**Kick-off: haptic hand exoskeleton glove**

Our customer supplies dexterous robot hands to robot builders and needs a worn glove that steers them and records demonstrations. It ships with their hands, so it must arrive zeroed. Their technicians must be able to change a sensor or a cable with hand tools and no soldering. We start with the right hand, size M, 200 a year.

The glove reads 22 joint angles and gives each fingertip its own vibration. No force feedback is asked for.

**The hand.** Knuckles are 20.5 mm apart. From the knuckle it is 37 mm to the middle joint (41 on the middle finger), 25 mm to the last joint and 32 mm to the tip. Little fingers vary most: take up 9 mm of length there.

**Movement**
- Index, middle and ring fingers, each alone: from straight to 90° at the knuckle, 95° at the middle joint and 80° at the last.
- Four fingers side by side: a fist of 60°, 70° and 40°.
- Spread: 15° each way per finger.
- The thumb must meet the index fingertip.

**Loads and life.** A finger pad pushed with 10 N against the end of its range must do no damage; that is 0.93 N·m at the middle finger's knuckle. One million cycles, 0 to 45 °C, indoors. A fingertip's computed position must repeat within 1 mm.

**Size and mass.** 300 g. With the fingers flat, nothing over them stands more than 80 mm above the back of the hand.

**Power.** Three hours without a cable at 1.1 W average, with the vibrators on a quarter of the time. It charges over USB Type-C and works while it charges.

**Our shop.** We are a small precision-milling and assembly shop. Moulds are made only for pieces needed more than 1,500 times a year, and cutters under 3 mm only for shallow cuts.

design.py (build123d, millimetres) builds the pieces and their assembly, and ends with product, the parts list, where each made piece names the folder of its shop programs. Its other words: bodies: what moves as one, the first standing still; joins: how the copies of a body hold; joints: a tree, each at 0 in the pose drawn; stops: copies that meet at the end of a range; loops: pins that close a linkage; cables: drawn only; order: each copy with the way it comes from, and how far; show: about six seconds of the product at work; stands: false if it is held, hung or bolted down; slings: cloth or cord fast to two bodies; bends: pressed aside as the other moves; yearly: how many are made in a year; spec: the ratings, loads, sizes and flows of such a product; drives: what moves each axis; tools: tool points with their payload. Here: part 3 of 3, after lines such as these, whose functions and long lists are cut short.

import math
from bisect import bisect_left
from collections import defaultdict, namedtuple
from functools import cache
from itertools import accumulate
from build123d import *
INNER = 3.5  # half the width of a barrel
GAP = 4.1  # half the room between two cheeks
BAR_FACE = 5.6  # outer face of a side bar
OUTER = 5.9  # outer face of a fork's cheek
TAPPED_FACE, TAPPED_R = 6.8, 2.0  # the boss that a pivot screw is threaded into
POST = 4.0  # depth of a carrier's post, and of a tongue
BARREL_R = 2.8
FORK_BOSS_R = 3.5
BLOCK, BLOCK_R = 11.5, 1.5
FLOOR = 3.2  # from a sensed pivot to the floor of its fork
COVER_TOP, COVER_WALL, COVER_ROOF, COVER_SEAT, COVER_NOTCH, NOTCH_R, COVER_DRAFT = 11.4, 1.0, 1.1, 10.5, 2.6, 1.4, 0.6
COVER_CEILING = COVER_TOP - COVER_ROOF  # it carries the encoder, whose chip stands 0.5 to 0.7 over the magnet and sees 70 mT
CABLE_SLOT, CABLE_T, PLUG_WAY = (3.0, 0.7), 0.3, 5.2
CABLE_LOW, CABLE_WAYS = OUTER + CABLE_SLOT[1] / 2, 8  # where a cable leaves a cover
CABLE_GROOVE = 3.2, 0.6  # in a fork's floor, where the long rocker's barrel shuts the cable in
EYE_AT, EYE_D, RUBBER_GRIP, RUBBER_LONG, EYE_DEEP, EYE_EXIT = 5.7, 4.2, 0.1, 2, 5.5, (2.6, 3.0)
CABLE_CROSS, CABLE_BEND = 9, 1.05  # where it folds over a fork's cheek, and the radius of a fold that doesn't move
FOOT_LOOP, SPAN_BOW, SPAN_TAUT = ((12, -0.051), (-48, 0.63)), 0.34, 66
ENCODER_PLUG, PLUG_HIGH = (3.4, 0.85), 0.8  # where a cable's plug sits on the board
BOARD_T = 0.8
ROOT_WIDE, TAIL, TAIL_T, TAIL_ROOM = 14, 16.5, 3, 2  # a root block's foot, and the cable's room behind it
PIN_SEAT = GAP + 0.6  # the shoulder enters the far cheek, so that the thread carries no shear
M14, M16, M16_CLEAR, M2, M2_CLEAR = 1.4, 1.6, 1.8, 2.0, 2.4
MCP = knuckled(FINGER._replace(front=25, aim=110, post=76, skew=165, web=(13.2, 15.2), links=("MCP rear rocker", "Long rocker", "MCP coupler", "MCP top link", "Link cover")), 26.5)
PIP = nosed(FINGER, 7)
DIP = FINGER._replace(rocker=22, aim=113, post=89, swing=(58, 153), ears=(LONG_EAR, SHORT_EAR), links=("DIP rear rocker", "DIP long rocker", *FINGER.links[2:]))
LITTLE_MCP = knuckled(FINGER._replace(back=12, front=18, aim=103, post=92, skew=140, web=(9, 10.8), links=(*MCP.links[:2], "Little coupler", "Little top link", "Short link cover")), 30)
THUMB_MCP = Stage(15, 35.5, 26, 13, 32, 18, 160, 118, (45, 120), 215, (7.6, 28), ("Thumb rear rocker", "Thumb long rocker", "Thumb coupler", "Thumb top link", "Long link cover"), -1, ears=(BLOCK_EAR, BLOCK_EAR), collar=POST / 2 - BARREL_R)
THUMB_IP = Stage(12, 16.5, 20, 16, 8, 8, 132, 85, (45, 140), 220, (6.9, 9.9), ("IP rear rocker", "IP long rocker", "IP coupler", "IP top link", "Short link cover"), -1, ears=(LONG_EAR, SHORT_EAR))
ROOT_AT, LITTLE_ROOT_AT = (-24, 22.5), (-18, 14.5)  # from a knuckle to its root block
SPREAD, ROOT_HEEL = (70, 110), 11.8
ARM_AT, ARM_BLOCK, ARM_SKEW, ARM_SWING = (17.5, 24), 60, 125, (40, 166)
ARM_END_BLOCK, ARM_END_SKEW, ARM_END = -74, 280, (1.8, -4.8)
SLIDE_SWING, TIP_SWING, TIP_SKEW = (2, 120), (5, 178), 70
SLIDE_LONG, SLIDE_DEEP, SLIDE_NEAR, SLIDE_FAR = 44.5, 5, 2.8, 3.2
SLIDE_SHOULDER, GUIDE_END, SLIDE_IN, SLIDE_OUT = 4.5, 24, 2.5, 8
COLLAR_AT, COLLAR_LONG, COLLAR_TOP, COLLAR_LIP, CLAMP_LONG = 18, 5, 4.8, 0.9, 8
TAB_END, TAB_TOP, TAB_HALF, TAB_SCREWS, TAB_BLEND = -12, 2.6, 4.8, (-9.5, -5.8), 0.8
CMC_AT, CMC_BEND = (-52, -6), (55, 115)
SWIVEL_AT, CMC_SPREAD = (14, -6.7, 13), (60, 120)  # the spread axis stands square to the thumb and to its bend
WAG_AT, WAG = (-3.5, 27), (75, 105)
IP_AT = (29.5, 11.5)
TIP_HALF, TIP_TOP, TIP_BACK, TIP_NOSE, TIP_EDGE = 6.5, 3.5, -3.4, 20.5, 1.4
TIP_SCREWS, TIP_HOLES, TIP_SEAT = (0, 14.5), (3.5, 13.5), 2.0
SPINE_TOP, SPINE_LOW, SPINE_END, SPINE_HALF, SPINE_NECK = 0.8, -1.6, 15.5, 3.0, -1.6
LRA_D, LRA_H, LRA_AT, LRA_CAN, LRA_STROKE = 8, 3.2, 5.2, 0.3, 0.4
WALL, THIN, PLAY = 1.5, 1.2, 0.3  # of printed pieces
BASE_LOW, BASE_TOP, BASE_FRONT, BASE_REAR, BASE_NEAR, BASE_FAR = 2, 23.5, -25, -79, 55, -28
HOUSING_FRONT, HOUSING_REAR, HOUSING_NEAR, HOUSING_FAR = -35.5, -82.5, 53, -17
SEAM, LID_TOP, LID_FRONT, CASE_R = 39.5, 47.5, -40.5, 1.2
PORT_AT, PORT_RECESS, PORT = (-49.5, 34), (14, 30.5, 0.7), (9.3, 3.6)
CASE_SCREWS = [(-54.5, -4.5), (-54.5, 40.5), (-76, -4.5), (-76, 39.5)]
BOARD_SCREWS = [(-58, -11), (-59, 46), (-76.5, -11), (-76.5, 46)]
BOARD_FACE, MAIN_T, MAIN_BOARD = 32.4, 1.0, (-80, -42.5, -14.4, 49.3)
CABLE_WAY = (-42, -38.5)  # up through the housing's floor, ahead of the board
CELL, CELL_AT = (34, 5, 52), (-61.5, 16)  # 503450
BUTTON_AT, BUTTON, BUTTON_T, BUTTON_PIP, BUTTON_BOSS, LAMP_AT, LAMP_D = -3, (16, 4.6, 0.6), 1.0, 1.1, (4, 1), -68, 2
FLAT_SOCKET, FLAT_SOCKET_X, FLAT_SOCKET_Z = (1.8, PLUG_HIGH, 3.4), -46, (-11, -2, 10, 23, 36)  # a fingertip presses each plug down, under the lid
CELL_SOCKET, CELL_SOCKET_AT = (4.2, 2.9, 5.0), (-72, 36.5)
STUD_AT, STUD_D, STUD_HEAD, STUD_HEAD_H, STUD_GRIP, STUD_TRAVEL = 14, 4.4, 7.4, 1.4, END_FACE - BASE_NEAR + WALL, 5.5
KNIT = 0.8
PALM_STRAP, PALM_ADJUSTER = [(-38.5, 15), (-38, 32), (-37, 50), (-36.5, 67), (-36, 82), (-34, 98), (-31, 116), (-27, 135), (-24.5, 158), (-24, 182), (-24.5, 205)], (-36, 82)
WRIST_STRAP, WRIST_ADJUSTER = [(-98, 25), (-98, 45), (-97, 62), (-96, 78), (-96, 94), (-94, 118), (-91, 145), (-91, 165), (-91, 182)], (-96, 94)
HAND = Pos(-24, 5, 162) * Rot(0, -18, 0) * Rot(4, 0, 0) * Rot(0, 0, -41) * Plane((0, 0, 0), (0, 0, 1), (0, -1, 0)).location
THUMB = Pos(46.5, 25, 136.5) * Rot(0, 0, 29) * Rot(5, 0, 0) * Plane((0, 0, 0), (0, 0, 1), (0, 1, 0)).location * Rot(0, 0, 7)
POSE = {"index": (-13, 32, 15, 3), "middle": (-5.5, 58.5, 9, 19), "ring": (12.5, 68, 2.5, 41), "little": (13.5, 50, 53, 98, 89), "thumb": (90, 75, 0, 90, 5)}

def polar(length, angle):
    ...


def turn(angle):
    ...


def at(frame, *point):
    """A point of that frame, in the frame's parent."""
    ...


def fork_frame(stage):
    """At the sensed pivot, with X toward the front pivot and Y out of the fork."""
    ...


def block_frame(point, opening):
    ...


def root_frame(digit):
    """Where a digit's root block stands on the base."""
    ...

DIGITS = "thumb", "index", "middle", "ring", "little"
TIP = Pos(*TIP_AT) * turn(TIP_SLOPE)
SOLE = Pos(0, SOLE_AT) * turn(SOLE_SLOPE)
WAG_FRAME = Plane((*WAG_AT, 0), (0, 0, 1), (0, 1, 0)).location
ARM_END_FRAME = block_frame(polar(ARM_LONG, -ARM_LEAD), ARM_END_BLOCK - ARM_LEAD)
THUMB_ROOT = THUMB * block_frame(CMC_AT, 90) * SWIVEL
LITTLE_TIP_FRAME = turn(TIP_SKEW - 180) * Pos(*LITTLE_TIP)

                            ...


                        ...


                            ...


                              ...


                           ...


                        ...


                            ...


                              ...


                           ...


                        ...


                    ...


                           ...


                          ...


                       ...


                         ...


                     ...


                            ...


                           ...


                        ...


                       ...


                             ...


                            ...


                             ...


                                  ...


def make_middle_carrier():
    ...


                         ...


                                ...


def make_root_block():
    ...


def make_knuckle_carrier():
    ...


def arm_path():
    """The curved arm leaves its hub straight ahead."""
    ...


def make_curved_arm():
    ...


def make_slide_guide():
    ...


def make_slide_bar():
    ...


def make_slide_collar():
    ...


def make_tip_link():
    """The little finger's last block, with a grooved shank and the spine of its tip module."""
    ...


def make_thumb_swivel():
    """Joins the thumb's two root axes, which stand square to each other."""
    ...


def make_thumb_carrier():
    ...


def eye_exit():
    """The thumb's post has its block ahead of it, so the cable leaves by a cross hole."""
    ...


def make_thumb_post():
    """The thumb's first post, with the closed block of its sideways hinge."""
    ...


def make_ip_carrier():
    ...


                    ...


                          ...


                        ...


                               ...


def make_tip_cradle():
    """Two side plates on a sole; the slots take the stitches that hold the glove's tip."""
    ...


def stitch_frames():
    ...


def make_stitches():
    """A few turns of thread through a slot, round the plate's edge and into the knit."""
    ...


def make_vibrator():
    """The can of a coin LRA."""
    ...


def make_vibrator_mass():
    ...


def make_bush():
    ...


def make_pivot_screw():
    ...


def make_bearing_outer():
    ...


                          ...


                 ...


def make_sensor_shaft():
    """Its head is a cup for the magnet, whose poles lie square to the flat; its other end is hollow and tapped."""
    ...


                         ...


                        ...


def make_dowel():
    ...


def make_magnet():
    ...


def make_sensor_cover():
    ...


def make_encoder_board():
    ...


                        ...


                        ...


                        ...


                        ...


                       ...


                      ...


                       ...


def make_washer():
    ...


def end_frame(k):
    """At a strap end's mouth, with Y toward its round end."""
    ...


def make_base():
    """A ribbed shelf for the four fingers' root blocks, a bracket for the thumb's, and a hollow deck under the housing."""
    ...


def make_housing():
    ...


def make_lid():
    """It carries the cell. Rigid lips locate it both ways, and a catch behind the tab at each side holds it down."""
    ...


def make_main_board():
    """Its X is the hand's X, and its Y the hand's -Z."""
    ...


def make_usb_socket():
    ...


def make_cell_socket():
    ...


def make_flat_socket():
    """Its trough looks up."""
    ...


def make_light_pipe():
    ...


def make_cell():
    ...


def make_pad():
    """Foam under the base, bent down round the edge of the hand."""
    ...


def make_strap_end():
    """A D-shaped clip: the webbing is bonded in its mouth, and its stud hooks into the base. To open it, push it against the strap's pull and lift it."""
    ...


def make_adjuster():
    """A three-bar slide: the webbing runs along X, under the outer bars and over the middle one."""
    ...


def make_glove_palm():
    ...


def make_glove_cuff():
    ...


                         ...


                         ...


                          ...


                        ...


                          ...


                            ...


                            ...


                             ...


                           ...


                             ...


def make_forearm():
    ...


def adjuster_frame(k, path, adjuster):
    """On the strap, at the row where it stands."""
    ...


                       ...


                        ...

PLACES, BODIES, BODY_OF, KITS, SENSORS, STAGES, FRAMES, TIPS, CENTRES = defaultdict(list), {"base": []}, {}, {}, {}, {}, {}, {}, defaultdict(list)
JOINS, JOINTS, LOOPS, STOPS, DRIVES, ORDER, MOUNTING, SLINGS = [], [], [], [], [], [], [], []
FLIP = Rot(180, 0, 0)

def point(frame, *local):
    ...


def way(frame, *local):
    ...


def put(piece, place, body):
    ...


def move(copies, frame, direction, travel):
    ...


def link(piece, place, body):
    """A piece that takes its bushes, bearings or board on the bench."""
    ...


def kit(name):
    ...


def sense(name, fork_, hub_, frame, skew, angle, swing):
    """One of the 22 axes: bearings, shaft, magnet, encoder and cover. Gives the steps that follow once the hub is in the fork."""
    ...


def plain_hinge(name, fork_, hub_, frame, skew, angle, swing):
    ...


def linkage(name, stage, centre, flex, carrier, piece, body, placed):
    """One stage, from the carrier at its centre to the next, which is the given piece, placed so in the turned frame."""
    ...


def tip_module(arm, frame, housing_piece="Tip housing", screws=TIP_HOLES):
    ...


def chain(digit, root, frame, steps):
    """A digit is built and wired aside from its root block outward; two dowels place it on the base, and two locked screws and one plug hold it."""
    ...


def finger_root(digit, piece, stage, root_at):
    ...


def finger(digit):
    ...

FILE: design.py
def little_finger():
    _, flex, arm_angle, slide_angle, tip_angle = POSE["little"]
    root, frame, carrier, centre, steps = finger_root("little", "Little root carrier", LITTLE_MCP, LITTLE_ROOT_AT)
    knuckle, centre, more = linkage("little MCP", LITTLE_MCP, centre, flex, carrier, "Knuckle carrier", "little knuckle", block_frame(ARM_AT, ARM_BLOCK))
    first = centre * block_frame(ARM_AT, ARM_BLOCK)
    second = first * turn(arm_angle) * ARM_END_FRAME
    slide = second * turn(slide_angle)
    third = slide * Pos(SLIDE_LONG, 0) * turn(180 - tip_angle)
    arm, guide = link("Curved arm", second, "little arm"), link("Slide guide", slide, "little guide")
    rod, tip = link("Slide bar", third * turn(tip_angle), "little slide"), link("Tip link", third, "little tip")
    collar, screw = put("Slide collar", slide * Pos(COLLAR_AT, 0), "little guide"), put("Clamp screw", slide * Pos(COLLAR_AT, 0, -SLIDE_FAR) * FLIP, "little guide")
    steps += more + plain_hinge("little arm", knuckle, arm, first, ARM_SKEW, arm_angle, ARM_SWING) + plain_hinge("little PIP", arm, guide, second, ARM_END_SKEW, slide_angle, SLIDE_SWING)
    steps += [(rod, slide, (0, 0, 1), 10), move([collar], slide, (0, 0, 1), 8), move([screw], slide, (0, 0, -1), 8)]
    JOINTS.append({"name": "little length", "type": "slide", "on": "little guide", "moves": "little slide", "at": point(slide), "axis": way(slide, 1, 0, 0), "range": [-SLIDE_IN, SLIDE_OUT], "holds_by": [collar, rod]})
    STOPS.extend([{"joint": "little length", "at": -SLIDE_IN, "between": [rod, guide]}, {"joint": "little length", "at": SLIDE_OUT, "between": [rod, screw]}])
    steps += [(tip, third, (0, -1, 0), 14), *sense("little DIP", tip, rod, third, TIP_SKEW, tip_angle, TIP_SWING)]
    JOINTS[-1].update(on="little slide", moves="little tip", axis=way(third, 0, 0, 1))  # here the fork is the outer link
    chain("little", root, frame, steps + tip_module(tip, third * LITTLE_TIP_FRAME, "Little tip housing", TIP_HOLES + TAB_SCREWS))


def thumb():
    spread, bend, flex, wag, last = POSE["thumb"]
    second = THUMB * block_frame(CMC_AT, 90)
    root, swivel, carrier = link("Root block", THUMB_ROOT, "base"), link("Thumb swivel", second, "thumb swivel"), link("Thumb carrier", THUMB * fork_frame(THUMB_MCP), "thumb root")
    steps = plain_hinge("thumb CMC spread", root, swivel, THUMB_ROOT, 270, spread, CMC_SPREAD) + plain_hinge("thumb CMC bend", swivel, carrier, second, 0, bend, CMC_BEND)
    post_, centre, more = linkage("thumb MCP", THUMB_MCP, THUMB, flex, carrier, "Thumb post", "thumb post", Pos())
    carrier = link("IP carrier", centre * Pos(*IP_AT) * fork_frame(THUMB_IP), "thumb proximal")
    steps += more + plain_hinge("thumb MCP spread", post_, carrier, centre * WAG_FRAME, 0, wag, WAG)
    arm, centre, more = linkage("thumb IP", THUMB_IP, centre * Pos(*IP_AT), last, carrier, "Thumb tip arm", "thumb tip", TIP)
    chain("thumb", root, THUMB_ROOT, steps + more + tip_module(arm, centre * TIP))


def body_of_glove():
    """Base, housing, electronics, glove and straps, round the five chains."""
    base, housing, lid, pad = [link(piece, HAND, "base") for piece in ("Base", "Housing", "Lid", "Pad")]
    board = link("Main board", HAND * Pos(0, BOARD_FACE - MAIN_T) * Rot(-90, 0, 0), "base")
    cell = put("Cell", HAND * Pos(CELL_AT[0], LID_TOP - THIN - CELL[1] / 2, CELL_AT[1]), "base")
    pipe = put("Light pipe", HAND * Pos(LAMP_AT, PORT_AT[1], HOUSING_FAR), "base")
    sockets = [put("USB socket", HAND * Pos(*PORT_AT, HOUSING_NEAR - PORT_RECESS[2] - 0.1), "base"), put("Cell socket", HAND * Pos(CELL_SOCKET_AT[0], BOARD_FACE, CELL_SOCKET_AT[1]), "base"),
               *[put("Flat socket", HAND * Pos(FLAT_SOCKET_X, BOARD_FACE, z), "base") for z in FLAT_SOCKET_Z]]
    case_screws, board_screws = [[put("Case screw", HAND * Pos(x, y, z) * Rot(-90, 0, 0), "base") for x, z in places] for y, places in ((BASE_TOP + THIN, CASE_SCREWS), (BOARD_FACE, BOARD_SCREWS))]
    ends = [put("Strap end", HAND * end_frame(k), "base") for k in (0, 1)]
    straps = [put(piece, HAND, "base") for piece in ("Palm strap", "Wrist strap")]
    adjusters = [put("Adjuster", HAND * adjuster_frame(*a), "base") for a in ((0, PALM_STRAP, PALM_ADJUSTER), (1, WRIST_STRAP, WRIST_ADJUSTER))]
    palm, cuff, forearm = put("Glove palm", HAND, "base"), put("Glove cuff", HAND, "base"), put("Forearm", Pos(), "base")
    sleeves, tips = [[put(f"{digit.title()} {piece}", HAND, f"{digit} tip" if piece != "sleeve" else "base") for digit in DIGITS] for piece in ("sleeve", "glove tip")]
    # The cell hangs on stretch-release tape, so that it can be changed
    JOINS.extend([[lid, housing, "snap"], [cell, lid, "glue"], [pipe, housing, "glue"], [pad, base, "glue"], *[[s, board, "solder"] for s in sockets]])
    for end, strap_, adjuster in zip(ends, straps, adjusters):
        JOINS.extend([[end, base, "snap"], [strap_, end, "glue"], [adjuster, strap_, "tie"], [strap_, palm, "tie"]])
    JOINS.append([cuff, palm, "sew"])
    stitches = []
    for digit, sleeve_, tip in zip(DIGITS, sleeves, tips):
        cradle, frame = TIPS[f"{digit} tip"]
        turns = [put("Stitches", frame * place, f"{digit} tip") for place in stitch_frames()]
        stitches += turns
        JOINS.extend([[tip, cradle, "sew"], [sleeve_, palm, "sew"], [sleeve_, tip, "sew"], *[[thread, cradle, "sew"] for thread in turns]])
        SLINGS.append([sleeve_, "base", f"{digit} tip"])
    KITS[board].append(move(sockets, HAND, (0, 1, 0), 6))
    KITS[lid].append(move([cell], HAND, (0, -1, 0), 16))
    up = (0, 1, 0)
    hooked = [{"put": [end], "path": [way(HAND * end_frame(k), 0, STUD_TRAVEL, 0), way(HAND, 0, 0, 10)]} for k, end in enumerate(ends)]
    # The limp glove is laid under the pad and drawn to the cradles for stitching
    steps = [{"put": [base]}, *MOUNTING, move([housing], HAND, up, 30), move(case_screws, HAND, up, 24),
             {"put": [kit(board)], "path": [way(HAND, 0, 0, -0.9), way(HAND, 0, 30, 0)]}, move(board_screws, HAND, up, 16), move([pipe], HAND, (0, 0, -1), 6), move([kit(lid)], HAND, up, 20),
             move([pad], HAND, (0, -1, 0), 20), *hooked, {"put": [palm, cuff, *sleeves, *tips], "in_place": "opened"}, {"put": stitches, "in_place": "tied"},
             *[{"put": [s], "in_place": "threaded"} for s in straps], *[{"put": [a], "along": s} for a, s in zip(adjusters, straps)], {"put": [forearm], "from": [0, 0, -1], "travel": 20}]
    ORDER.extend(steps)


thumb()
for long_finger in DIGITS[1:4]:
    finger(long_finger)
little_finger()
body_of_glove()



def on(body, *places, frame=None):
    """Stations of a free loop on that body, in the frame of its link."""
    return [(body, at(frame or FRAMES[body], *place), None, None) for place in places]


def held(body, place, heading=None, face=(0, 0, 1), frame=None):
    """A station where the cable lies flat, facing that way."""
    frame = frame or FRAMES[body]
    return body, at(frame, *place), heading and Vector(way(frame, *heading)), Vector(way(frame, *face))


def midway(body, *places, frame=None):
    """Stations (x, y, heading) between the cheeks, where the cable is wide along the pivots."""
    return [held(body, (x, y), tuple(polar(1, angle)), tuple(polar(1, angle + 90)), frame) for x, y, angle in places]


def collared(body, frame, long=RUBBER_LONG):
    return [held(body, (0, 0, z * long / 2), (0, 0, 1), (0, 1, 0), frame) for z in (-1, 1)]


def in_hand(place, heading, face):
    return held("base", place, heading, face, HAND)


def beside(sensor, *places):
    """Stations in the frame of a sensor's cover, level with its notches."""
    body, square = SENSORS[sensor]
    return on(body, *[(*place, CABLE_LOW) for place in places], frame=square)


def leave(sensor, side=-1):
    """From an encoder board's socket out through a notch of its cover."""
    body, square = SENSORS[sensor]
    plug = side * ENCODER_PLUG[0], -side * ENCODER_PLUG[1], COVER_CEILING - BOARD_T - PLUG_HIGH
    return [held(body, plug, (0, 0, -1), (1, 0, 0), square), *[held(body, (side * x, 0, CABLE_LOW), (side, 0, 0), frame=square) for x in (BLOCK / 2 - COVER_WALL / 2, BLOCK / 2 + PLAY)]]


def enter(sensor):
    return [(body, place, -heading, face) for body, place, heading, face in leave(sensor, 1)[::-1]]


def cable(stations, d=CABLE_T, finishes=("black rubber",) * CABLE_WAYS):
    """Strands side by side. Where nothing holds them, they turn so that they bend the easy way."""
    strands, across, last = [{"d": d, "finish": finish, "through": []} for finish in finishes], None, None
    for k, (body, place, heading, face) in enumerate(stations):
        if not heading:
            before, after = (place - stations[k - 1][1]).normalized(), (stations[k + 1][1] - place).normalized()
            heading, face = before + after, face or after - before
        heading = (heading - face * heading.dot(face) / face.dot(face)).normalized()
        wide = face.cross(heading).normalized()
        carried = across - (last + heading) * across.dot(heading) / (1.001 + last.dot(heading)) if k else wide
        across, last = wide * math.copysign(1, wide.dot(carried)), heading
        for n, strand in enumerate(strands):
            strand["through"].append([body, point(Pos(place + across * d * (n - (len(strands) - 1) / 2))), way(Pos(), *heading)])
    return strands


def through_stage(name, stage):
    """Bonded to the fork as far as its groove, the cable then runs between the cheeks and rails, and bends only the easy way.
    The collars hold each length of it: a loop round the long rocker's foot, and an S under the top link, whose ends stay the link's length apart."""
    (frame, angle, (low, high, last)), fixed, rocker, top = STAGES[name], SENSORS[name][0], f"{name} long rocker", f"{name} top link"
    x, inside, floor, groove = min(CABLE_CROSS, stage.back - FORK_BOSS_R - PLAY), GAP - CABLE_T / 2, CABLE_T / 2 - FLOOR, CABLE_T / 2 - FLOOR - CABLE_GROOVE[1] + 0.05
    run = leave(name) + [held(fixed, (CABLE_CROSS, y, CABLE_LOW), (0, 1, 0), frame=frame) for y in (-1, BARREL_R) if stage.skew < 180]
    run += [held(fixed, (x, BARREL_R + CABLE_BEND + (stage.skew > 180), inside + CABLE_BEND), (0, 0, -1), (0, 1, 0), frame),
            *[held(fixed, (x, y, inside), (0, -1, 0), frame=frame) for y in (BARREL_R, floor + CABLE_BEND)], held(fixed, (x, floor, inside - CABLE_BEND), (0, 0, -1), (0, 1, 0), frame)]
    reach, bearing = [start + slope * angle for start, slope in FOOT_LOOP]
    loop = polar(reach, bearing)
    run += midway(fixed, (x + 2.4, floor - 0.2, 0), (stage.back + 1.5, groove, 0), (stage.back + loop.X, loop.Y, bearing + 90), frame=frame) + collared(*low)
    run += midway(rocker, (EYE_AT + 2.5, 1.2, -15), (EYE_AT + 5, 0.8, 0), (stage.rocker - EYE_AT - 2, 0.8, 0), (stage.rocker - BARREL_R, BARREL_R - 0.5, 30), (stage.rocker, BARREL_R + CABLE_T, 0))
    run += [held(rocker, (0, 1.5, -2.3), (0, -1, 0), frame=high[1]), *collared(*high)]
    ends = [at(FRAMES[top].inverse(), eye.position) for _, eye in (high, last)]
    middle, bow = (ends[0] + ends[1]) / 2, SPAN_BOW * stage.upper * math.sqrt(1 - ((angle - 90) / SPAN_TAUT) ** 2)
    return run + on(top, (middle.X, middle.Y - bow)) + collared(*last, POST)


def to_next_block(name):
    """From a post's collar out over the carrier's plate, under the rear rocker, and round into the cover."""
    body, lean = SENSORS[name][0], tuple(polar(1, 63))
    return [*midway(body, (-6.6, -1.2, 80), (-7.3, 1.3, 140)), *[held(body, (-8.3, 2, z), (0, 0, 1), lean) for z in (2.2, CABLE_LOW - CABLE_BEND)], held(body, (-7.8, 3, CABLE_LOW), lean), *enter(name)]


def down_tip_arm(digit, x, z):
    """From the last collar round to the arm's hidden face, and down that to the vibrator."""
    body, frame, side = f"{digit} tip", TIPS[f"{digit} tip"][1], math.copysign(1, z)
    eye, low = STAGES[f"{digit} {'IP' if digit == 'thumb' else 'DIP'}"][2][2][1], SPINE_LOW - LRA_H / 2
    return [held(body, (0, 1.2, 3), (0, 1, 0), frame=eye), held(body, (side * 2.6, 3.4, 3.2), (side, 0, 0), frame=eye),
            *[held(body, (x, y, z), (0, -1, 0), frame=frame) for y in (TIP_TOP, low + CABLE_BEND)], held(body, (x, low, z - side * CABLE_BEND), (0, 0, -side), (0, 1, 0), frame), *to_vibrator(digit)]


def to_vibrator(digit):
    body, (_, frame) = f"{digit} tip", TIPS[f"{digit} tip"]
    return [held(body, (x, SPINE_LOW - LRA_H / 2, 0), (1, 0, 0), (0, 1, 0), frame) for x in (TIP_BACK + 1, LRA_AT - LRA_D / 2)]


def from_board(digit):
    """Over the board's edge and out of the housing, then down behind the root block and through the channel under its foot."""
    z, well, root = FLAT_SOCKET_Z[DIGITS.index(digit)], sum(CABLE_WAY) / 2, HAND * root_frame(digit)
    ahead, down, behind = (1, 0, 0), (0, -1, 0), PLAY - TAIL - TAIL_ROOM + CABLE_T
    run = [in_hand((FLAT_SOCKET_X + FLAT_SOCKET[0] / 2, BOARD_FACE + PLUG_HIGH, z), ahead, down), in_hand((well, BOARD_FACE - 2, z), down, ahead)]
    if digit == "thumb":
        run += [in_hand((well - 1, BASE_TOP + 2.5, HOUSING_FAR), (0, 0, -1), down), *on("base", (-44, BASE_TOP - 1, BASE_FAR - 1), (-52, 11, BASE_FAR - 4), frame=HAND), *on("base", (2, 1 - TAIL, -9), frame=root)]
    else:
        run += [in_hand((well, BASE_TOP - 0.5, z), down, ahead)]
    run += [held("base", (0, behind, z), (0, 0, 1), (0, 1, 0), root) for z in (OUTER - TAIL_T, OUTER - 1)] + [held("base", (0, -TAIL, CABLE_LOW), (0, 1, 0), frame=root)]
    return run + enter("thumb CMC spread" if digit == "thumb" else f"{digit} spread")


def wiring():
    runs = [from_board(digit) for digit in DIGITS]
    for digit in DIGITS[1:]:  # up the root block's corner, and along the spread axis in a bow that takes up the turn
        runs.append(leave(f"{digit} spread") + on("base", (-3.5, 7.9, 5.7), (-7.3, 5.8, 2.5), (-7.8, 4.2, -3), frame=HAND * root_frame(digit))
                    + beside(f"{digit} MCP", (-4.5, 8.2), (4.5, 7), (8.4, 3.2)) + enter(f"{digit} MCP"))
    for digit in DIGITS[1:4]:
        runs += [through_stage(f"{digit} MCP", MCP) + to_next_block(f"{digit} PIP"), through_stage(f"{digit} PIP", PIP) + to_next_block(f"{digit} DIP"),
                 through_stage(f"{digit} DIP", DIP) + down_tip_arm(digit, -4.5, -SPINE_HALF - CABLE_T / 2)]
    # At a plain hinge the cable hangs in a free loop, longer than the taut way at either stop; the one over the slide serves both its hinges and its travel.
    groove = [arm_path() @ t for t in (0.35, 0.5, 0.62, 0.72)]
    runs += [through_stage("little MCP", LITTLE_MCP) + midway("little knuckle", (-17.9, 1.5, -66), (-15.7, -3.3, -60), (-12, -4.4, 8))
             + [*[held("little knuckle", (-9.3, -4, z), (0, 0, 1), (0, 1, 0)) for z in (2.5, CABLE_LOW - CABLE_BEND)], *[held("little knuckle", (x, y, CABLE_LOW)) for x, y in ((-9.3, -2.5), (-8.7, 2.6), (-5.4, 6))]] + enter("little arm"),
             leave("little arm") + beside("little arm", (-10.5, 0.5)) + on("little arm", *[(*place, CABLE_LOW) for place in ((-16, -3), (-18.5, -10), (-13.5, -14))], frame=SENSORS["little arm"][1])
             + [held("little arm", (p.X, p.Y, INNER + lift)) for p, lift in zip(groove, (2.2, -0.8, -1.3, 0))] + enter("little PIP"),
             leave("little PIP") + on("little guide", (9.5, 4.5, 7), (9.5, 15, 9), (17, 21, 10), (23, 14, 8), (24, 4, 6.5)) + on("little slide", (14, 0, 5)) + enter("little DIP"),
             leave("little DIP") + on("little tip", (-14.5, -5, 7), (-15, -11, 6), (-10, -10, 3), (-7, -4.5, 0), frame=TIPS["little tip"][1]) + to_vibrator("little"),
             leave("thumb CMC spread") + on("thumb swivel", (14, 2, 1.5), (11, 4, -0.5), (8.7, 2, 3.5)) + enter("thumb CMC bend"),
             leave("thumb CMC bend") + beside("thumb CMC bend", (-11.5, 2), (-13, 8.5)) + beside("thumb MCP", (10.5, -2.5)) + enter("thumb MCP"),
             through_stage("thumb MCP", THUMB_MCP) + [held("thumb post", place, face=(0, 1, 0)) for place in ((*tuple(eye_exit())[:2], 2), (*tuple(eye_exit())[:2], 5.5), (-9.5, 32, 9), (-5.3, 33.2, 9))] + enter("thumb MCP spread"),
             leave("thumb MCP spread") + on("thumb post", (WAG_AT[0], 36.3, -8), (WAG_AT[0], 39.6, -5), (WAG_AT[0], 39.7, 0))
             + on("thumb proximal", (-2, 39.6, 7), (0, 35.5, 9.5), frame=FRAMES["thumb post"]) + enter("thumb IP"),
             through_stage("thumb IP", THUMB_IP) + down_tip_arm("thumb", -5, TAPPED_FACE + CABLE_T)]
    (x, z), y, ahead, up = CELL_SOCKET_AT, BOARD_FACE + CELL_SOCKET[1] / 2, (1, 0, 0), (0, 1, 0)
    lead = [in_hand((x - 0.9, y, z), ahead, up), in_hand((x + 3, y, z), ahead, up), *on("base", (x + 9, 35.5, z + 4), (x + 14, 39, z + 11), frame=HAND),
            in_hand((x + 16, LID_TOP - THIN - CELL[1] / 2, CELL_AT[1] + CELL[2] / 2), (0, 0, -1), up)]
    return [strand for run in runs for strand in cable(run)] + cable(lead, 0.8, ("red rubber", "black rubber", "yellow rubber"))


def copies(piece, shape):
    return [place * shape for place in PLACES[piece]]


if __name__ == "__main__":
    assembly = Compound(children=[
        *copies("Root block", make_root_block()),  # Root block
        PLACES["Thumb swivel"][0] * make_thumb_swivel(),  # Thumb swivel-1
        PLACES["Thumb carrier"][0] * make_thumb_carrier(),  # Thumb carrier-1
        *copies("Sensor shaft", make_sensor_shaft()),  # Sensor shaft
        *copies("Magnet", make_magnet()),  # Magnet
        *copies("Shim", make_shim()),  # Shim
        *copies("Sensor cover", make_sensor_cover()),  # Sensor cover
        *copies("Encoder board", make_encoder_board()),  # Encoder board
        *copies("Cover screw", make_cover_screw()),  # Cover screw
        *copies("End screw", make_end_screw()),  # End screw
        PLACES["Thumb rear rocker"][0] * make_thumb_rear_rocker(),  # Thumb rear rocker-1
        PLACES["Thumb long rocker"][0] * make_thumb_long_rocker(),  # Thumb long rocker-1
        PLACES["Thumb coupler"][0] * make_thumb_coupler(),  # Thumb coupler-1
        PLACES["Thumb top link"][0] * make_thumb_top_link(),  # Thumb top link-1
        PLACES["Thumb post"][0] * make_thumb_post(),  # Thumb post-1
        PLACES["Long link cover"][0] * make_long_link_cover(),  # Long link cover-1
        *copies("Bush", make_bush()),  # Bush
        *copies("Cable collar", make_cable_collar()),  # Cable collar
        *copies("Post collar", make_post_collar()),  # Post collar
        *copies("Bearing outer", make_bearing_outer()),  # Bearing outer
        *copies("Bearing inner", make_bearing_inner()),  # Bearing inner
        *copies("Pivot screw", make_pivot_screw()),  # Pivot screw
        PLACES["IP carrier"][0] * make_ip_carrier(),  # IP carrier-1
        PLACES["IP rear rocker"][0] * make_ip_rear_rocker(),  # IP rear rocker-1
        PLACES["IP long rocker"][0] * make_ip_long_rocker(),  # IP long rocker-1
        PLACES["IP coupler"][0] * make_ip_coupler(),  # IP coupler-1
        PLACES["IP top link"][0] * make_ip_top_link(),  # IP top link-1
        PLACES["Thumb tip arm"][0] * make_thumb_tip_arm(),  # Thumb tip arm-1
        *copies("Short link cover", make_short_link_cover()),  # Short link cover
        *copies("Tip housing", make_tip_housing()),  # Tip housing
        *copies("Tip cradle", make_tip_cradle()),  # Tip cradle
        *copies("Vibrator", make_vibrator()),  # Vibrator
        *copies("Vibrator mass", make_vibrator_mass()),  # Vibrator mass
        *copies("Spine screw", make_spine_screw()),  # Spine screw
        *copies("Plate screw", make_plate_screw()),  # Plate screw
        *copies("Dowel", make_dowel()),  # Dowel
        *copies("Washer", make_washer()),  # Washer
        *copies("Root screw", make_root_screw()),  # Root screw
        *copies("Root carrier", make_root_carrier()),  # Root carrier
        *copies("MCP rear rocker", make_mcp_rear_rocker()),  # MCP rear rocker
        *copies("Long rocker", make_long_rocker()),  # Long rocker
        *copies("MCP coupler", make_mcp_coupler()),  # MCP coupler
        *copies("MCP top link", make_mcp_top_link()),  # MCP top link
        *copies("Proximal carrier", make_proximal_carrier()),  # Proximal carrier
        *copies("Link cover", make_link_cover()),  # Link cover
        *copies("Rear rocker", make_rear_rocker()),  # Rear rocker
        *copies("Coupler", make_coupler()),  # Coupler
        *copies("Top link", make_top_link()),  # Top link
        *copies("Middle carrier", make_middle_carrier()),  # Middle carrier
        *copies("DIP rear rocker", make_dip_rear_rocker()),  # DIP rear rocker
        *copies("DIP long rocker", make_dip_long_rocker()),  # DIP long rocker
        *copies("Tip arm", make_tip_arm()),  # Tip arm
        PLACES["Long proximal carrier"][0] * make_long_proximal_carrier(),  # Long proximal carrier-1
        PLACES["Little root carrier"][0] * make_little_root_carrier(),  # Little root carrier-1
        PLACES["Little coupler"][0] * make_little_coupler(),  # Little coupler-1
        PLACES["Little top link"][0] * make_little_top_link(),  # Little top link-1
        PLACES["Knuckle carrier"][0] * make_knuckle_carrier(),  # Knuckle carrier-1
        PLACES["Curved arm"][0] * make_curved_arm(),  # Curved arm-1
        PLACES["Slide guide"][0] * make_slide_guide(),  # Slide guide-1
        PLACES["Slide bar"][0] * make_slide_bar(),  # Slide bar-1
        PLACES["Tip link"][0] * make_tip_link(),  # Tip link-1
        PLACES["Slide collar"][0] * make_slide_collar(),  # Slide collar-1
        PLACES["Clamp screw"][0] * make_clamp_screw(),  # Clamp screw-1
        PLACES["Little tip housing"][0] * make_little_tip_housing(),  # Little tip housing-1
        PLACES["Base"][0] * make_base(),  # Base-1
        PLACES["Housing"][0] * make_housing(),  # Housing-1
        PLACES["Lid"][0] * make_lid(),  # Lid-1
        PLACES["Pad"][0] * make_pad(),  # Pad-1
        PLACES["Main board"][0] * make_main_board(),  # Main board-1
        PLACES["Cell"][0] * make_cell(),  # Cell-1
        PLACES["Light pipe"][0] * make_light_pipe(),  # Light pipe-1
        PLACES["USB socket"][0] * make_usb_socket(),  # USB socket-1
        PLACES["Cell socket"][0] * make_cell_socket(),  # Cell socket-1
        *copies("Flat socket", make_flat_socket()),  # Flat socket
        *copies("Case screw", make_case_screw()),  # Case screw
        *copies("Strap end", make_strap_end()),  # Strap end
        PLACES["Palm strap"][0] * make_palm_strap(),  # Palm strap-1
        PLACES["Wrist strap"][0] * make_wrist_strap(),  # Wrist strap-1
        *copies("Adjuster", make_adjuster()),  # Adjuster
        PLACES["Glove palm"][0] * make_glove_palm(),  # Glove palm-1
        PLACES["Glove cuff"][0] * make_glove_cuff(),  # Glove cuff-1
        PLACES["Forearm"][0] * make_forearm(),  # Forearm-1
        PLACES["Thumb sleeve"][0] * make_thumb_sleeve(),  # Thumb sleeve-1
        PLACES["Index sleeve"][0] * make_index_sleeve(),  # Index sleeve-1
        PLACES["Middle sleeve"][0] * make_middle_sleeve(),  # Middle sleeve-1
        PLACES["Ring sleeve"][0] * make_ring_sleeve(),  # Ring sleeve-1
        PLACES["Little sleeve"][0] * make_little_sleeve(),  # Little sleeve-1
        PLACES["Thumb glove tip"][0] * make_thumb_glove_tip(),  # Thumb glove tip-1
        PLACES["Index glove tip"][0] * make_index_glove_tip(),  # Index glove tip-1
        PLACES["Middle glove tip"][0] * make_middle_glove_tip(),  # Middle glove tip-1
        PLACES["Ring glove tip"][0] * make_ring_glove_tip(),  # Ring glove tip-1
        PLACES["Little glove tip"][0] * make_little_glove_tip(),  # Little glove tip-1
        *copies("Stitches", make_stitches()),  # Stitches
    ])

def made(material, finish, *names):
    return {name: {"folder": name.lower().replace(" ", "_"), "material": material, "finish": finish} for name in names}


def screw(name, d, pitch, long, grams, finish="blackened steel"):
    return {"bought": name, "material": "stainless steel 304", "finish": finish, "grams": grams, "threads": [{"male": True, "d": d, "pitch": pitch, "from": [0, 0, 0], "to": [0, 0, -long]}]}


def knit(grams, finish, *names):
    return {name: {"bought": "knit glove with coated fingertips, size M", "material": "fabric", "finish": finish, "grams": grams} for name in names}


LINKS = sorted({name for stage in (MCP, PIP, DIP, LITTLE_MCP, THUMB_MCP, THUMB_IP) for name in stage.links[:4]})
CARRIERS = ["Root block", "Root carrier", "Proximal carrier", "Long proximal carrier", "Middle carrier", "Tip arm", "Little root carrier", "Knuckle carrier", "Curved arm", "Slide guide", "Slide bar", "Slide collar", "Tip link",
            "Thumb swivel", "Thumb carrier", "Thumb post", "IP carrier", "Thumb tip arm"]
BLACK, WHITE = "#1b1c1e plastic", "#f4f4f6 plastic"
BEARING = "flanged ball bearing F683ZZ, 3 x 7 x 3, chrome steel"
LRA = "coin linear resonant actuator 8 x 3.2, 1.8 V 0.1 W, 235 Hz"
PIECES = {
    **made("aluminium 7075-T6", "black anodised", *LINKS, *CARRIERS),
    **made("PC-ABS", BLACK, "Sensor cover", "Link cover"),
    **made("PA12", BLACK, "Short link cover", "Long link cover", "Tip housing", "Little tip housing", "Tip cradle", "Base", "Housing", "Lid"),
    **made("PA12", WHITE, "Strap end"),
    **made("foam", "black foam", "Pad"),
    **made("aluminium 7075-T6", "aluminium", "Sensor shaft"),
    **made("stainless steel 420", "blackened steel", "Pivot screw"),
    **made("FR4", "green", "Encoder board", "Main board"),
    "Bush": {"bought": "flanged polymer plain bush 2 x 4 x 2.5, flange 5, bore E10 once pressed into H7", "material": "acetal (POM)", "finish": "#a9adb3 plastic", "grams": 0.04},
    **{name: {"bought": BEARING, "material": "bearing steel 100Cr6", "finish": "polished steel", "grams": grams} for name, grams in (("Bearing outer", 0.34), ("Bearing inner", 0.12))},
    **{name: {"bought": f"strain-relief collar 4.3 x {long:g}, moulded on the flat cable by its maker", "material": "silicone", "finish": "black rubber", "grams": 0.015 * long}
       for name, long in (("Cable collar", RUBBER_LONG), ("Post collar", POST))},
    "Shim": {"bought": "inner-ring shim 3 x 4.5 x 0.2", "material": "stainless steel 304", "finish": "stainless steel", "grams": 0.014},
    "End screw": screw("wafer-head screw M1.6 x 3, head 3.8 x 0.6, cross recess, stainless, with locking patch", M16, 0.35, 3, 0.085),
    "Dowel": {"bought": "ISO2338 2.5x6"},
    "Magnet": {"bought": "neodymium disc magnet 3 x 1, N35, magnetised across its diameter", "material": "neodymium", "finish": "nickel", "grams": 0.05},
    "Vibrator": {"bought": LRA, "material": "stainless steel 304", "finish": "stainless steel", "grams": 0.4},
    "Vibrator mass": {"bought": LRA, "material": "stainless steel 304", "finish": "stainless steel", "grams": 0.6},
    "Cover screw": screw("spectacle screw M1.6 x 6.5, head 2.5, slotted, stainless, with locking patch", M16, 0.35, 6.5, 0.115),
    "Spine screw": screw("spectacle screw M1.6 x 3, head 2.5, slotted, stainless, with locking patch", M16, 0.35, 3, 0.07),
    "Plate screw": screw("thread-forming screw for plastics 1.4 x 4, pan head, cross recess", M14, -0.56, 4, 0.08),
    "Case screw": screw("thread-forming screw for plastics 2 x 6, pan head, cross recess", M2, -0.8, 6, 0.22),
    "Clamp screw": {"bought": f"ISO4762 M1.6x{CLAMP_LONG}", "finish": "blackened steel"},
    "Root screw": {"bought": "ISO4762 M2x6", "finish": "blackened steel"},
    "Washer": {"bought": "ISO7089 M2"},
    "Cell": {"bought": "lithium polymer pouch cell 503450, 3.7 V, 1000 mAh, with protection board and thermistor", "material": "foil pouch, lithium polymer", "finish": "silver foil", "grams": 18},
    "USB socket": {"bought": "USB Type-C socket, 16 pins, 5 V", "material": "stainless steel 304", "finish": "stainless steel", "grams": 0.7},
    "Flat socket": {"bought": "keyed press-down socket, 8 ways, 0.35 pitch, 0.8 high", "material": "PA6", "finish": "beige plastic", "grams": 0.02},
    "Cell socket": {"bought": "keyed wire socket, 3 ways, 1.0 pitch", "material": "PA6", "finish": "beige plastic", "grams": 0.1},
    "Light pipe": {"bought": "light pipe 2 x 2.5, with head", "material": "PC", "finish": "clear", "grams": 0.02},
    "Adjuster": {"bought": "three-bar slide for 15 mm webbing", "material": "acetal (POM)", "finish": WHITE, "grams": 0.8},
    **{name: {"bought": "polyester webbing 15 x 1, cut to length", "material": "fabric", "finish": "#f4f4f6 fabric", "grams": 1.8} for name in ("Palm strap", "Wrist strap")},
    **knit(5.5, "#62656a fabric", "Glove palm"),
    **knit(1.5, "#55585d fabric", "Glove cuff"),
    "Stitches": {"bought": "polyester sewing thread, black", "material": "fabric", "finish": "black fabric", "grams": 0.005},
    **knit(0.9, "#62656a fabric", *[f"{digit.title()} sleeve" for digit in DIGITS]),
    **knit(0.7, "#e6e7ea fabric", *[f"{digit.title()} glove tip" for digit in DIGITS]),
    "Forearm": {"bought": "the wearer's forearm", "prop": True, "finish": "#dfb09a plastic", "grams": 135},
}
PIECES["Pivot screw"]["threads"] = [{"male": True, "d": M16, "pitch": 0.35, "from": [0, 0, -BAR_FACE - PIN_SEAT], "to": [0, 0, -BAR_FACE - TAPPED_FACE]}]


def hand(**digits):
    axes = {"thumb": ("CMC spread", "CMC bend", "MCP", "MCP spread", "IP"), "little": ("MCP", "arm", "PIP", "DIP")}
    return {f"{digit} {axis}": angle for digit, angles in digits.items() for axis, angle in zip(axes.get(digit, ("MCP", "PIP", "DIP")), angles)}


def fanned(side, *digits):
    """Those fingers at their spread stops, on the little finger's side (1) or the thumb's (-1)."""
    return {f"{digit} spread": POSE[digit][0] - side * (SPREAD[1] - 90) for digit in digits}


def buzz(*digits):
    return [{"move": {f"{digit} vibrator": LRA_STROKE * side for digit in digits}, "seconds": 0.08} for side in (1, -1, 0)]


FAN = {"little spread": -5, "ring spread": 8, "index spread": 6, "middle spread": -2}
FLAT = {digit: hand(**{digit: angles}) for digit, angles in (("index", (-32, -15, -3)), ("middle", (-58, -9, -19)), ("ring", (-68, -2, -41)), ("little", (-35, -98, 88, 74)))}

OPEN = {**hand(thumb=(-15, -25, -10, 10, -15)), **FLAT["index"], **FLAT["middle"], **FLAT["ring"], **FLAT["little"]}
GRASP = hand(thumb=(-25, -15, 20, 0, 40), index=(0, 45, 42), middle=(-22, 55, 30), ring=(-32, 60, 10), little=(-15, -20, 5, -35))
PARALLEL = {f"{digit} spread": POSE[digit][0] for digit in DIGITS[1:]}
FIST = {**PARALLEL, **hand(index=(28, 55, 37), middle=(2, 61, 21), ring=(-8, 67, 0), little=(10, -11, 6, -46))}
PINCH = hand(thumb=(0, 18, -2, -14, -18), index=(0, 36.5, 41))

# As with a bare hand, a finger has its whole range once its neighbours are spread or lifted, and it curls fully from a straight knuckle.
LIFTED, RING_UP = {**FLAT["index"], **FLAT["middle"], **FLAT["little"]}, {**FAN, "ring MCP": OPEN["ring MCP"]}
ROOM = {"thumb CMC bend": {"thumb CMC spread": -30}, "thumb MCP": {"thumb CMC spread": -30},
        "index spread": {**LIFTED, **fanned(1, "little", "ring", "middle")},
        "middle spread": {**LIFTED, **fanned(1, "little", "ring"), **fanned(-1, "index")},
        "ring spread": {**LIFTED, "ring MCP": 20, **fanned(1, "little"), **fanned(-1, "index", "middle")},
        "little spread": {**FLAT["index"], **FLAT["middle"], "ring MCP": -68, "ring DIP": 30, **fanned(-1, "index", "middle", "ring")},
        **{f"{digit} {axis}": {**FAN, f"{digit} MCP": OPEN[f"{digit} MCP"]} for digit in DIGITS[1:4] for axis in ("PIP", "DIP")},
        "index MCP": FAN, "middle MCP": RING_UP, "ring MCP": {**FAN, **FLAT["little"]}, "little MCP": {**RING_UP, "little arm": -42},
        "little arm": {**RING_UP, "little PIP": -20}, "little PIP": {**FAN, **FLAT["little"]}, "little length": FAN, "little DIP": {**RING_UP, "little arm": -42}}
for joint in JOINTS:
    if joint["name"] in ROOM:
        joint["after"] = {name: angle for name, angle in ROOM[joint["name"]].items() if name != joint["name"]}

LOW = "proximal", "middle", "vibrator", *[f"{joint} {link_name}" for joint in ("MCP", "PIP", "DIP") for link_name in ("rear rocker", "long rocker", "coupler", "top link")]
LIE_ON = {"thumb": [f"thumb {body}" for body in ("swivel", "vibrator", "MCP coupler", "post", "proximal", "IP rear rocker", "IP long rocker", "IP coupler")],
          **{digit: [f"{digit} {body}" for body in LOW] for digit in DIGITS[1:4]}, "little": ["little knuckle", "little arm", "little slide", "little vibrator"]}
LIE_ON["index"] += ["middle middle"]
LIE_ON["middle"] += [*LIE_ON["ring"], "index middle", "index tip"]
LIE_ON["ring"] += ["little knuckle", "little arm", "little guide", "little slide", "little tip"]
PRESSED = [[f"{digit.title()} sleeve-1", copy] for digit, bodies in LIE_ON.items() for body in bodies for copy in BODIES[body]]

product = {
    "name": "Haptic exoskeleton data glove", "yearly": 200,
    "pieces": PIECES, "bodies": BODIES, "joins": JOINS, "joints": JOINTS, "loops": LOOPS, "stops": STOPS, "drives": DRIVES, "slings": SLINGS, "order": ORDER,
    "bends": PRESSED, "stands": False,
    # The cell (3.7 V, 1000 mAh, 1 A) feeds, through its own protection board and a FET, the five vibrator drivers (DRV2605L, 75 mA each) and the 3.3 V rail (AP2112K, 600 mA).
    # USB-C (5 V, 1.5 A, with a TVS array) feeds, through a 2 A fuse, the charger (TP4056) and, through a diode, that whole load, while the FET frees the cell.
    # The cable wakes the controller. The charger takes 0.24 A, and 1 A once the CC lines offer 1.5 A; on a 0.5 A port it pauses while the vibrators run.
    # The 3.3 V rail feeds the radio controller (nRF52840, 20 mA) and the 22 encoders (AS5055A, 8 mA each). Each driver has an I2C data line of its own.
    # A plugged flat cable of 8 tracks runs from each socket, and on from encoder to encoder: 3.3 V, ground, clock, select, data out and back through the encoders in a chain, and the vibrator's pair.
    # The button in the rear wall switches the glove on and, held, off. A short press silences the vibrators: the controller takes the drivers' enable line low, as it does when the link is lost.
    "cables": wiring(),
    "tools": [{"on": cradle, "at": point(frame * SOLE, 12, -KNIT, 0), "payload_kg": 0} for cradle, frame in TIPS.values()],
    "spec": {"grams": 300, "volts": 3.7, "watts": 1.1, "run_hours": 3, "loads": [{"joint": "middle MCP", "newton_metres": 0.93}]},
    "show": [{"move": FAN, "seconds": 0.4}, {"move": OPEN, "seconds": 1}, {"move": GRASP, "seconds": 1.1}, *buzz(*DIGITS), {"move": {**OPEN, **PARALLEL}, "seconds": 0.9},
             {"move": FIST, "seconds": 1.1}, {"move": {**OPEN, **FAN}, "seconds": 1},
             {"move": PINCH, "seconds": 0.9}, *buzz("thumb", "index"), {"move": dict.fromkeys(OPEN, 0), "seconds": 0.9}, {"move": dict.fromkeys(FAN, 0), "seconds": 0.4}],
}
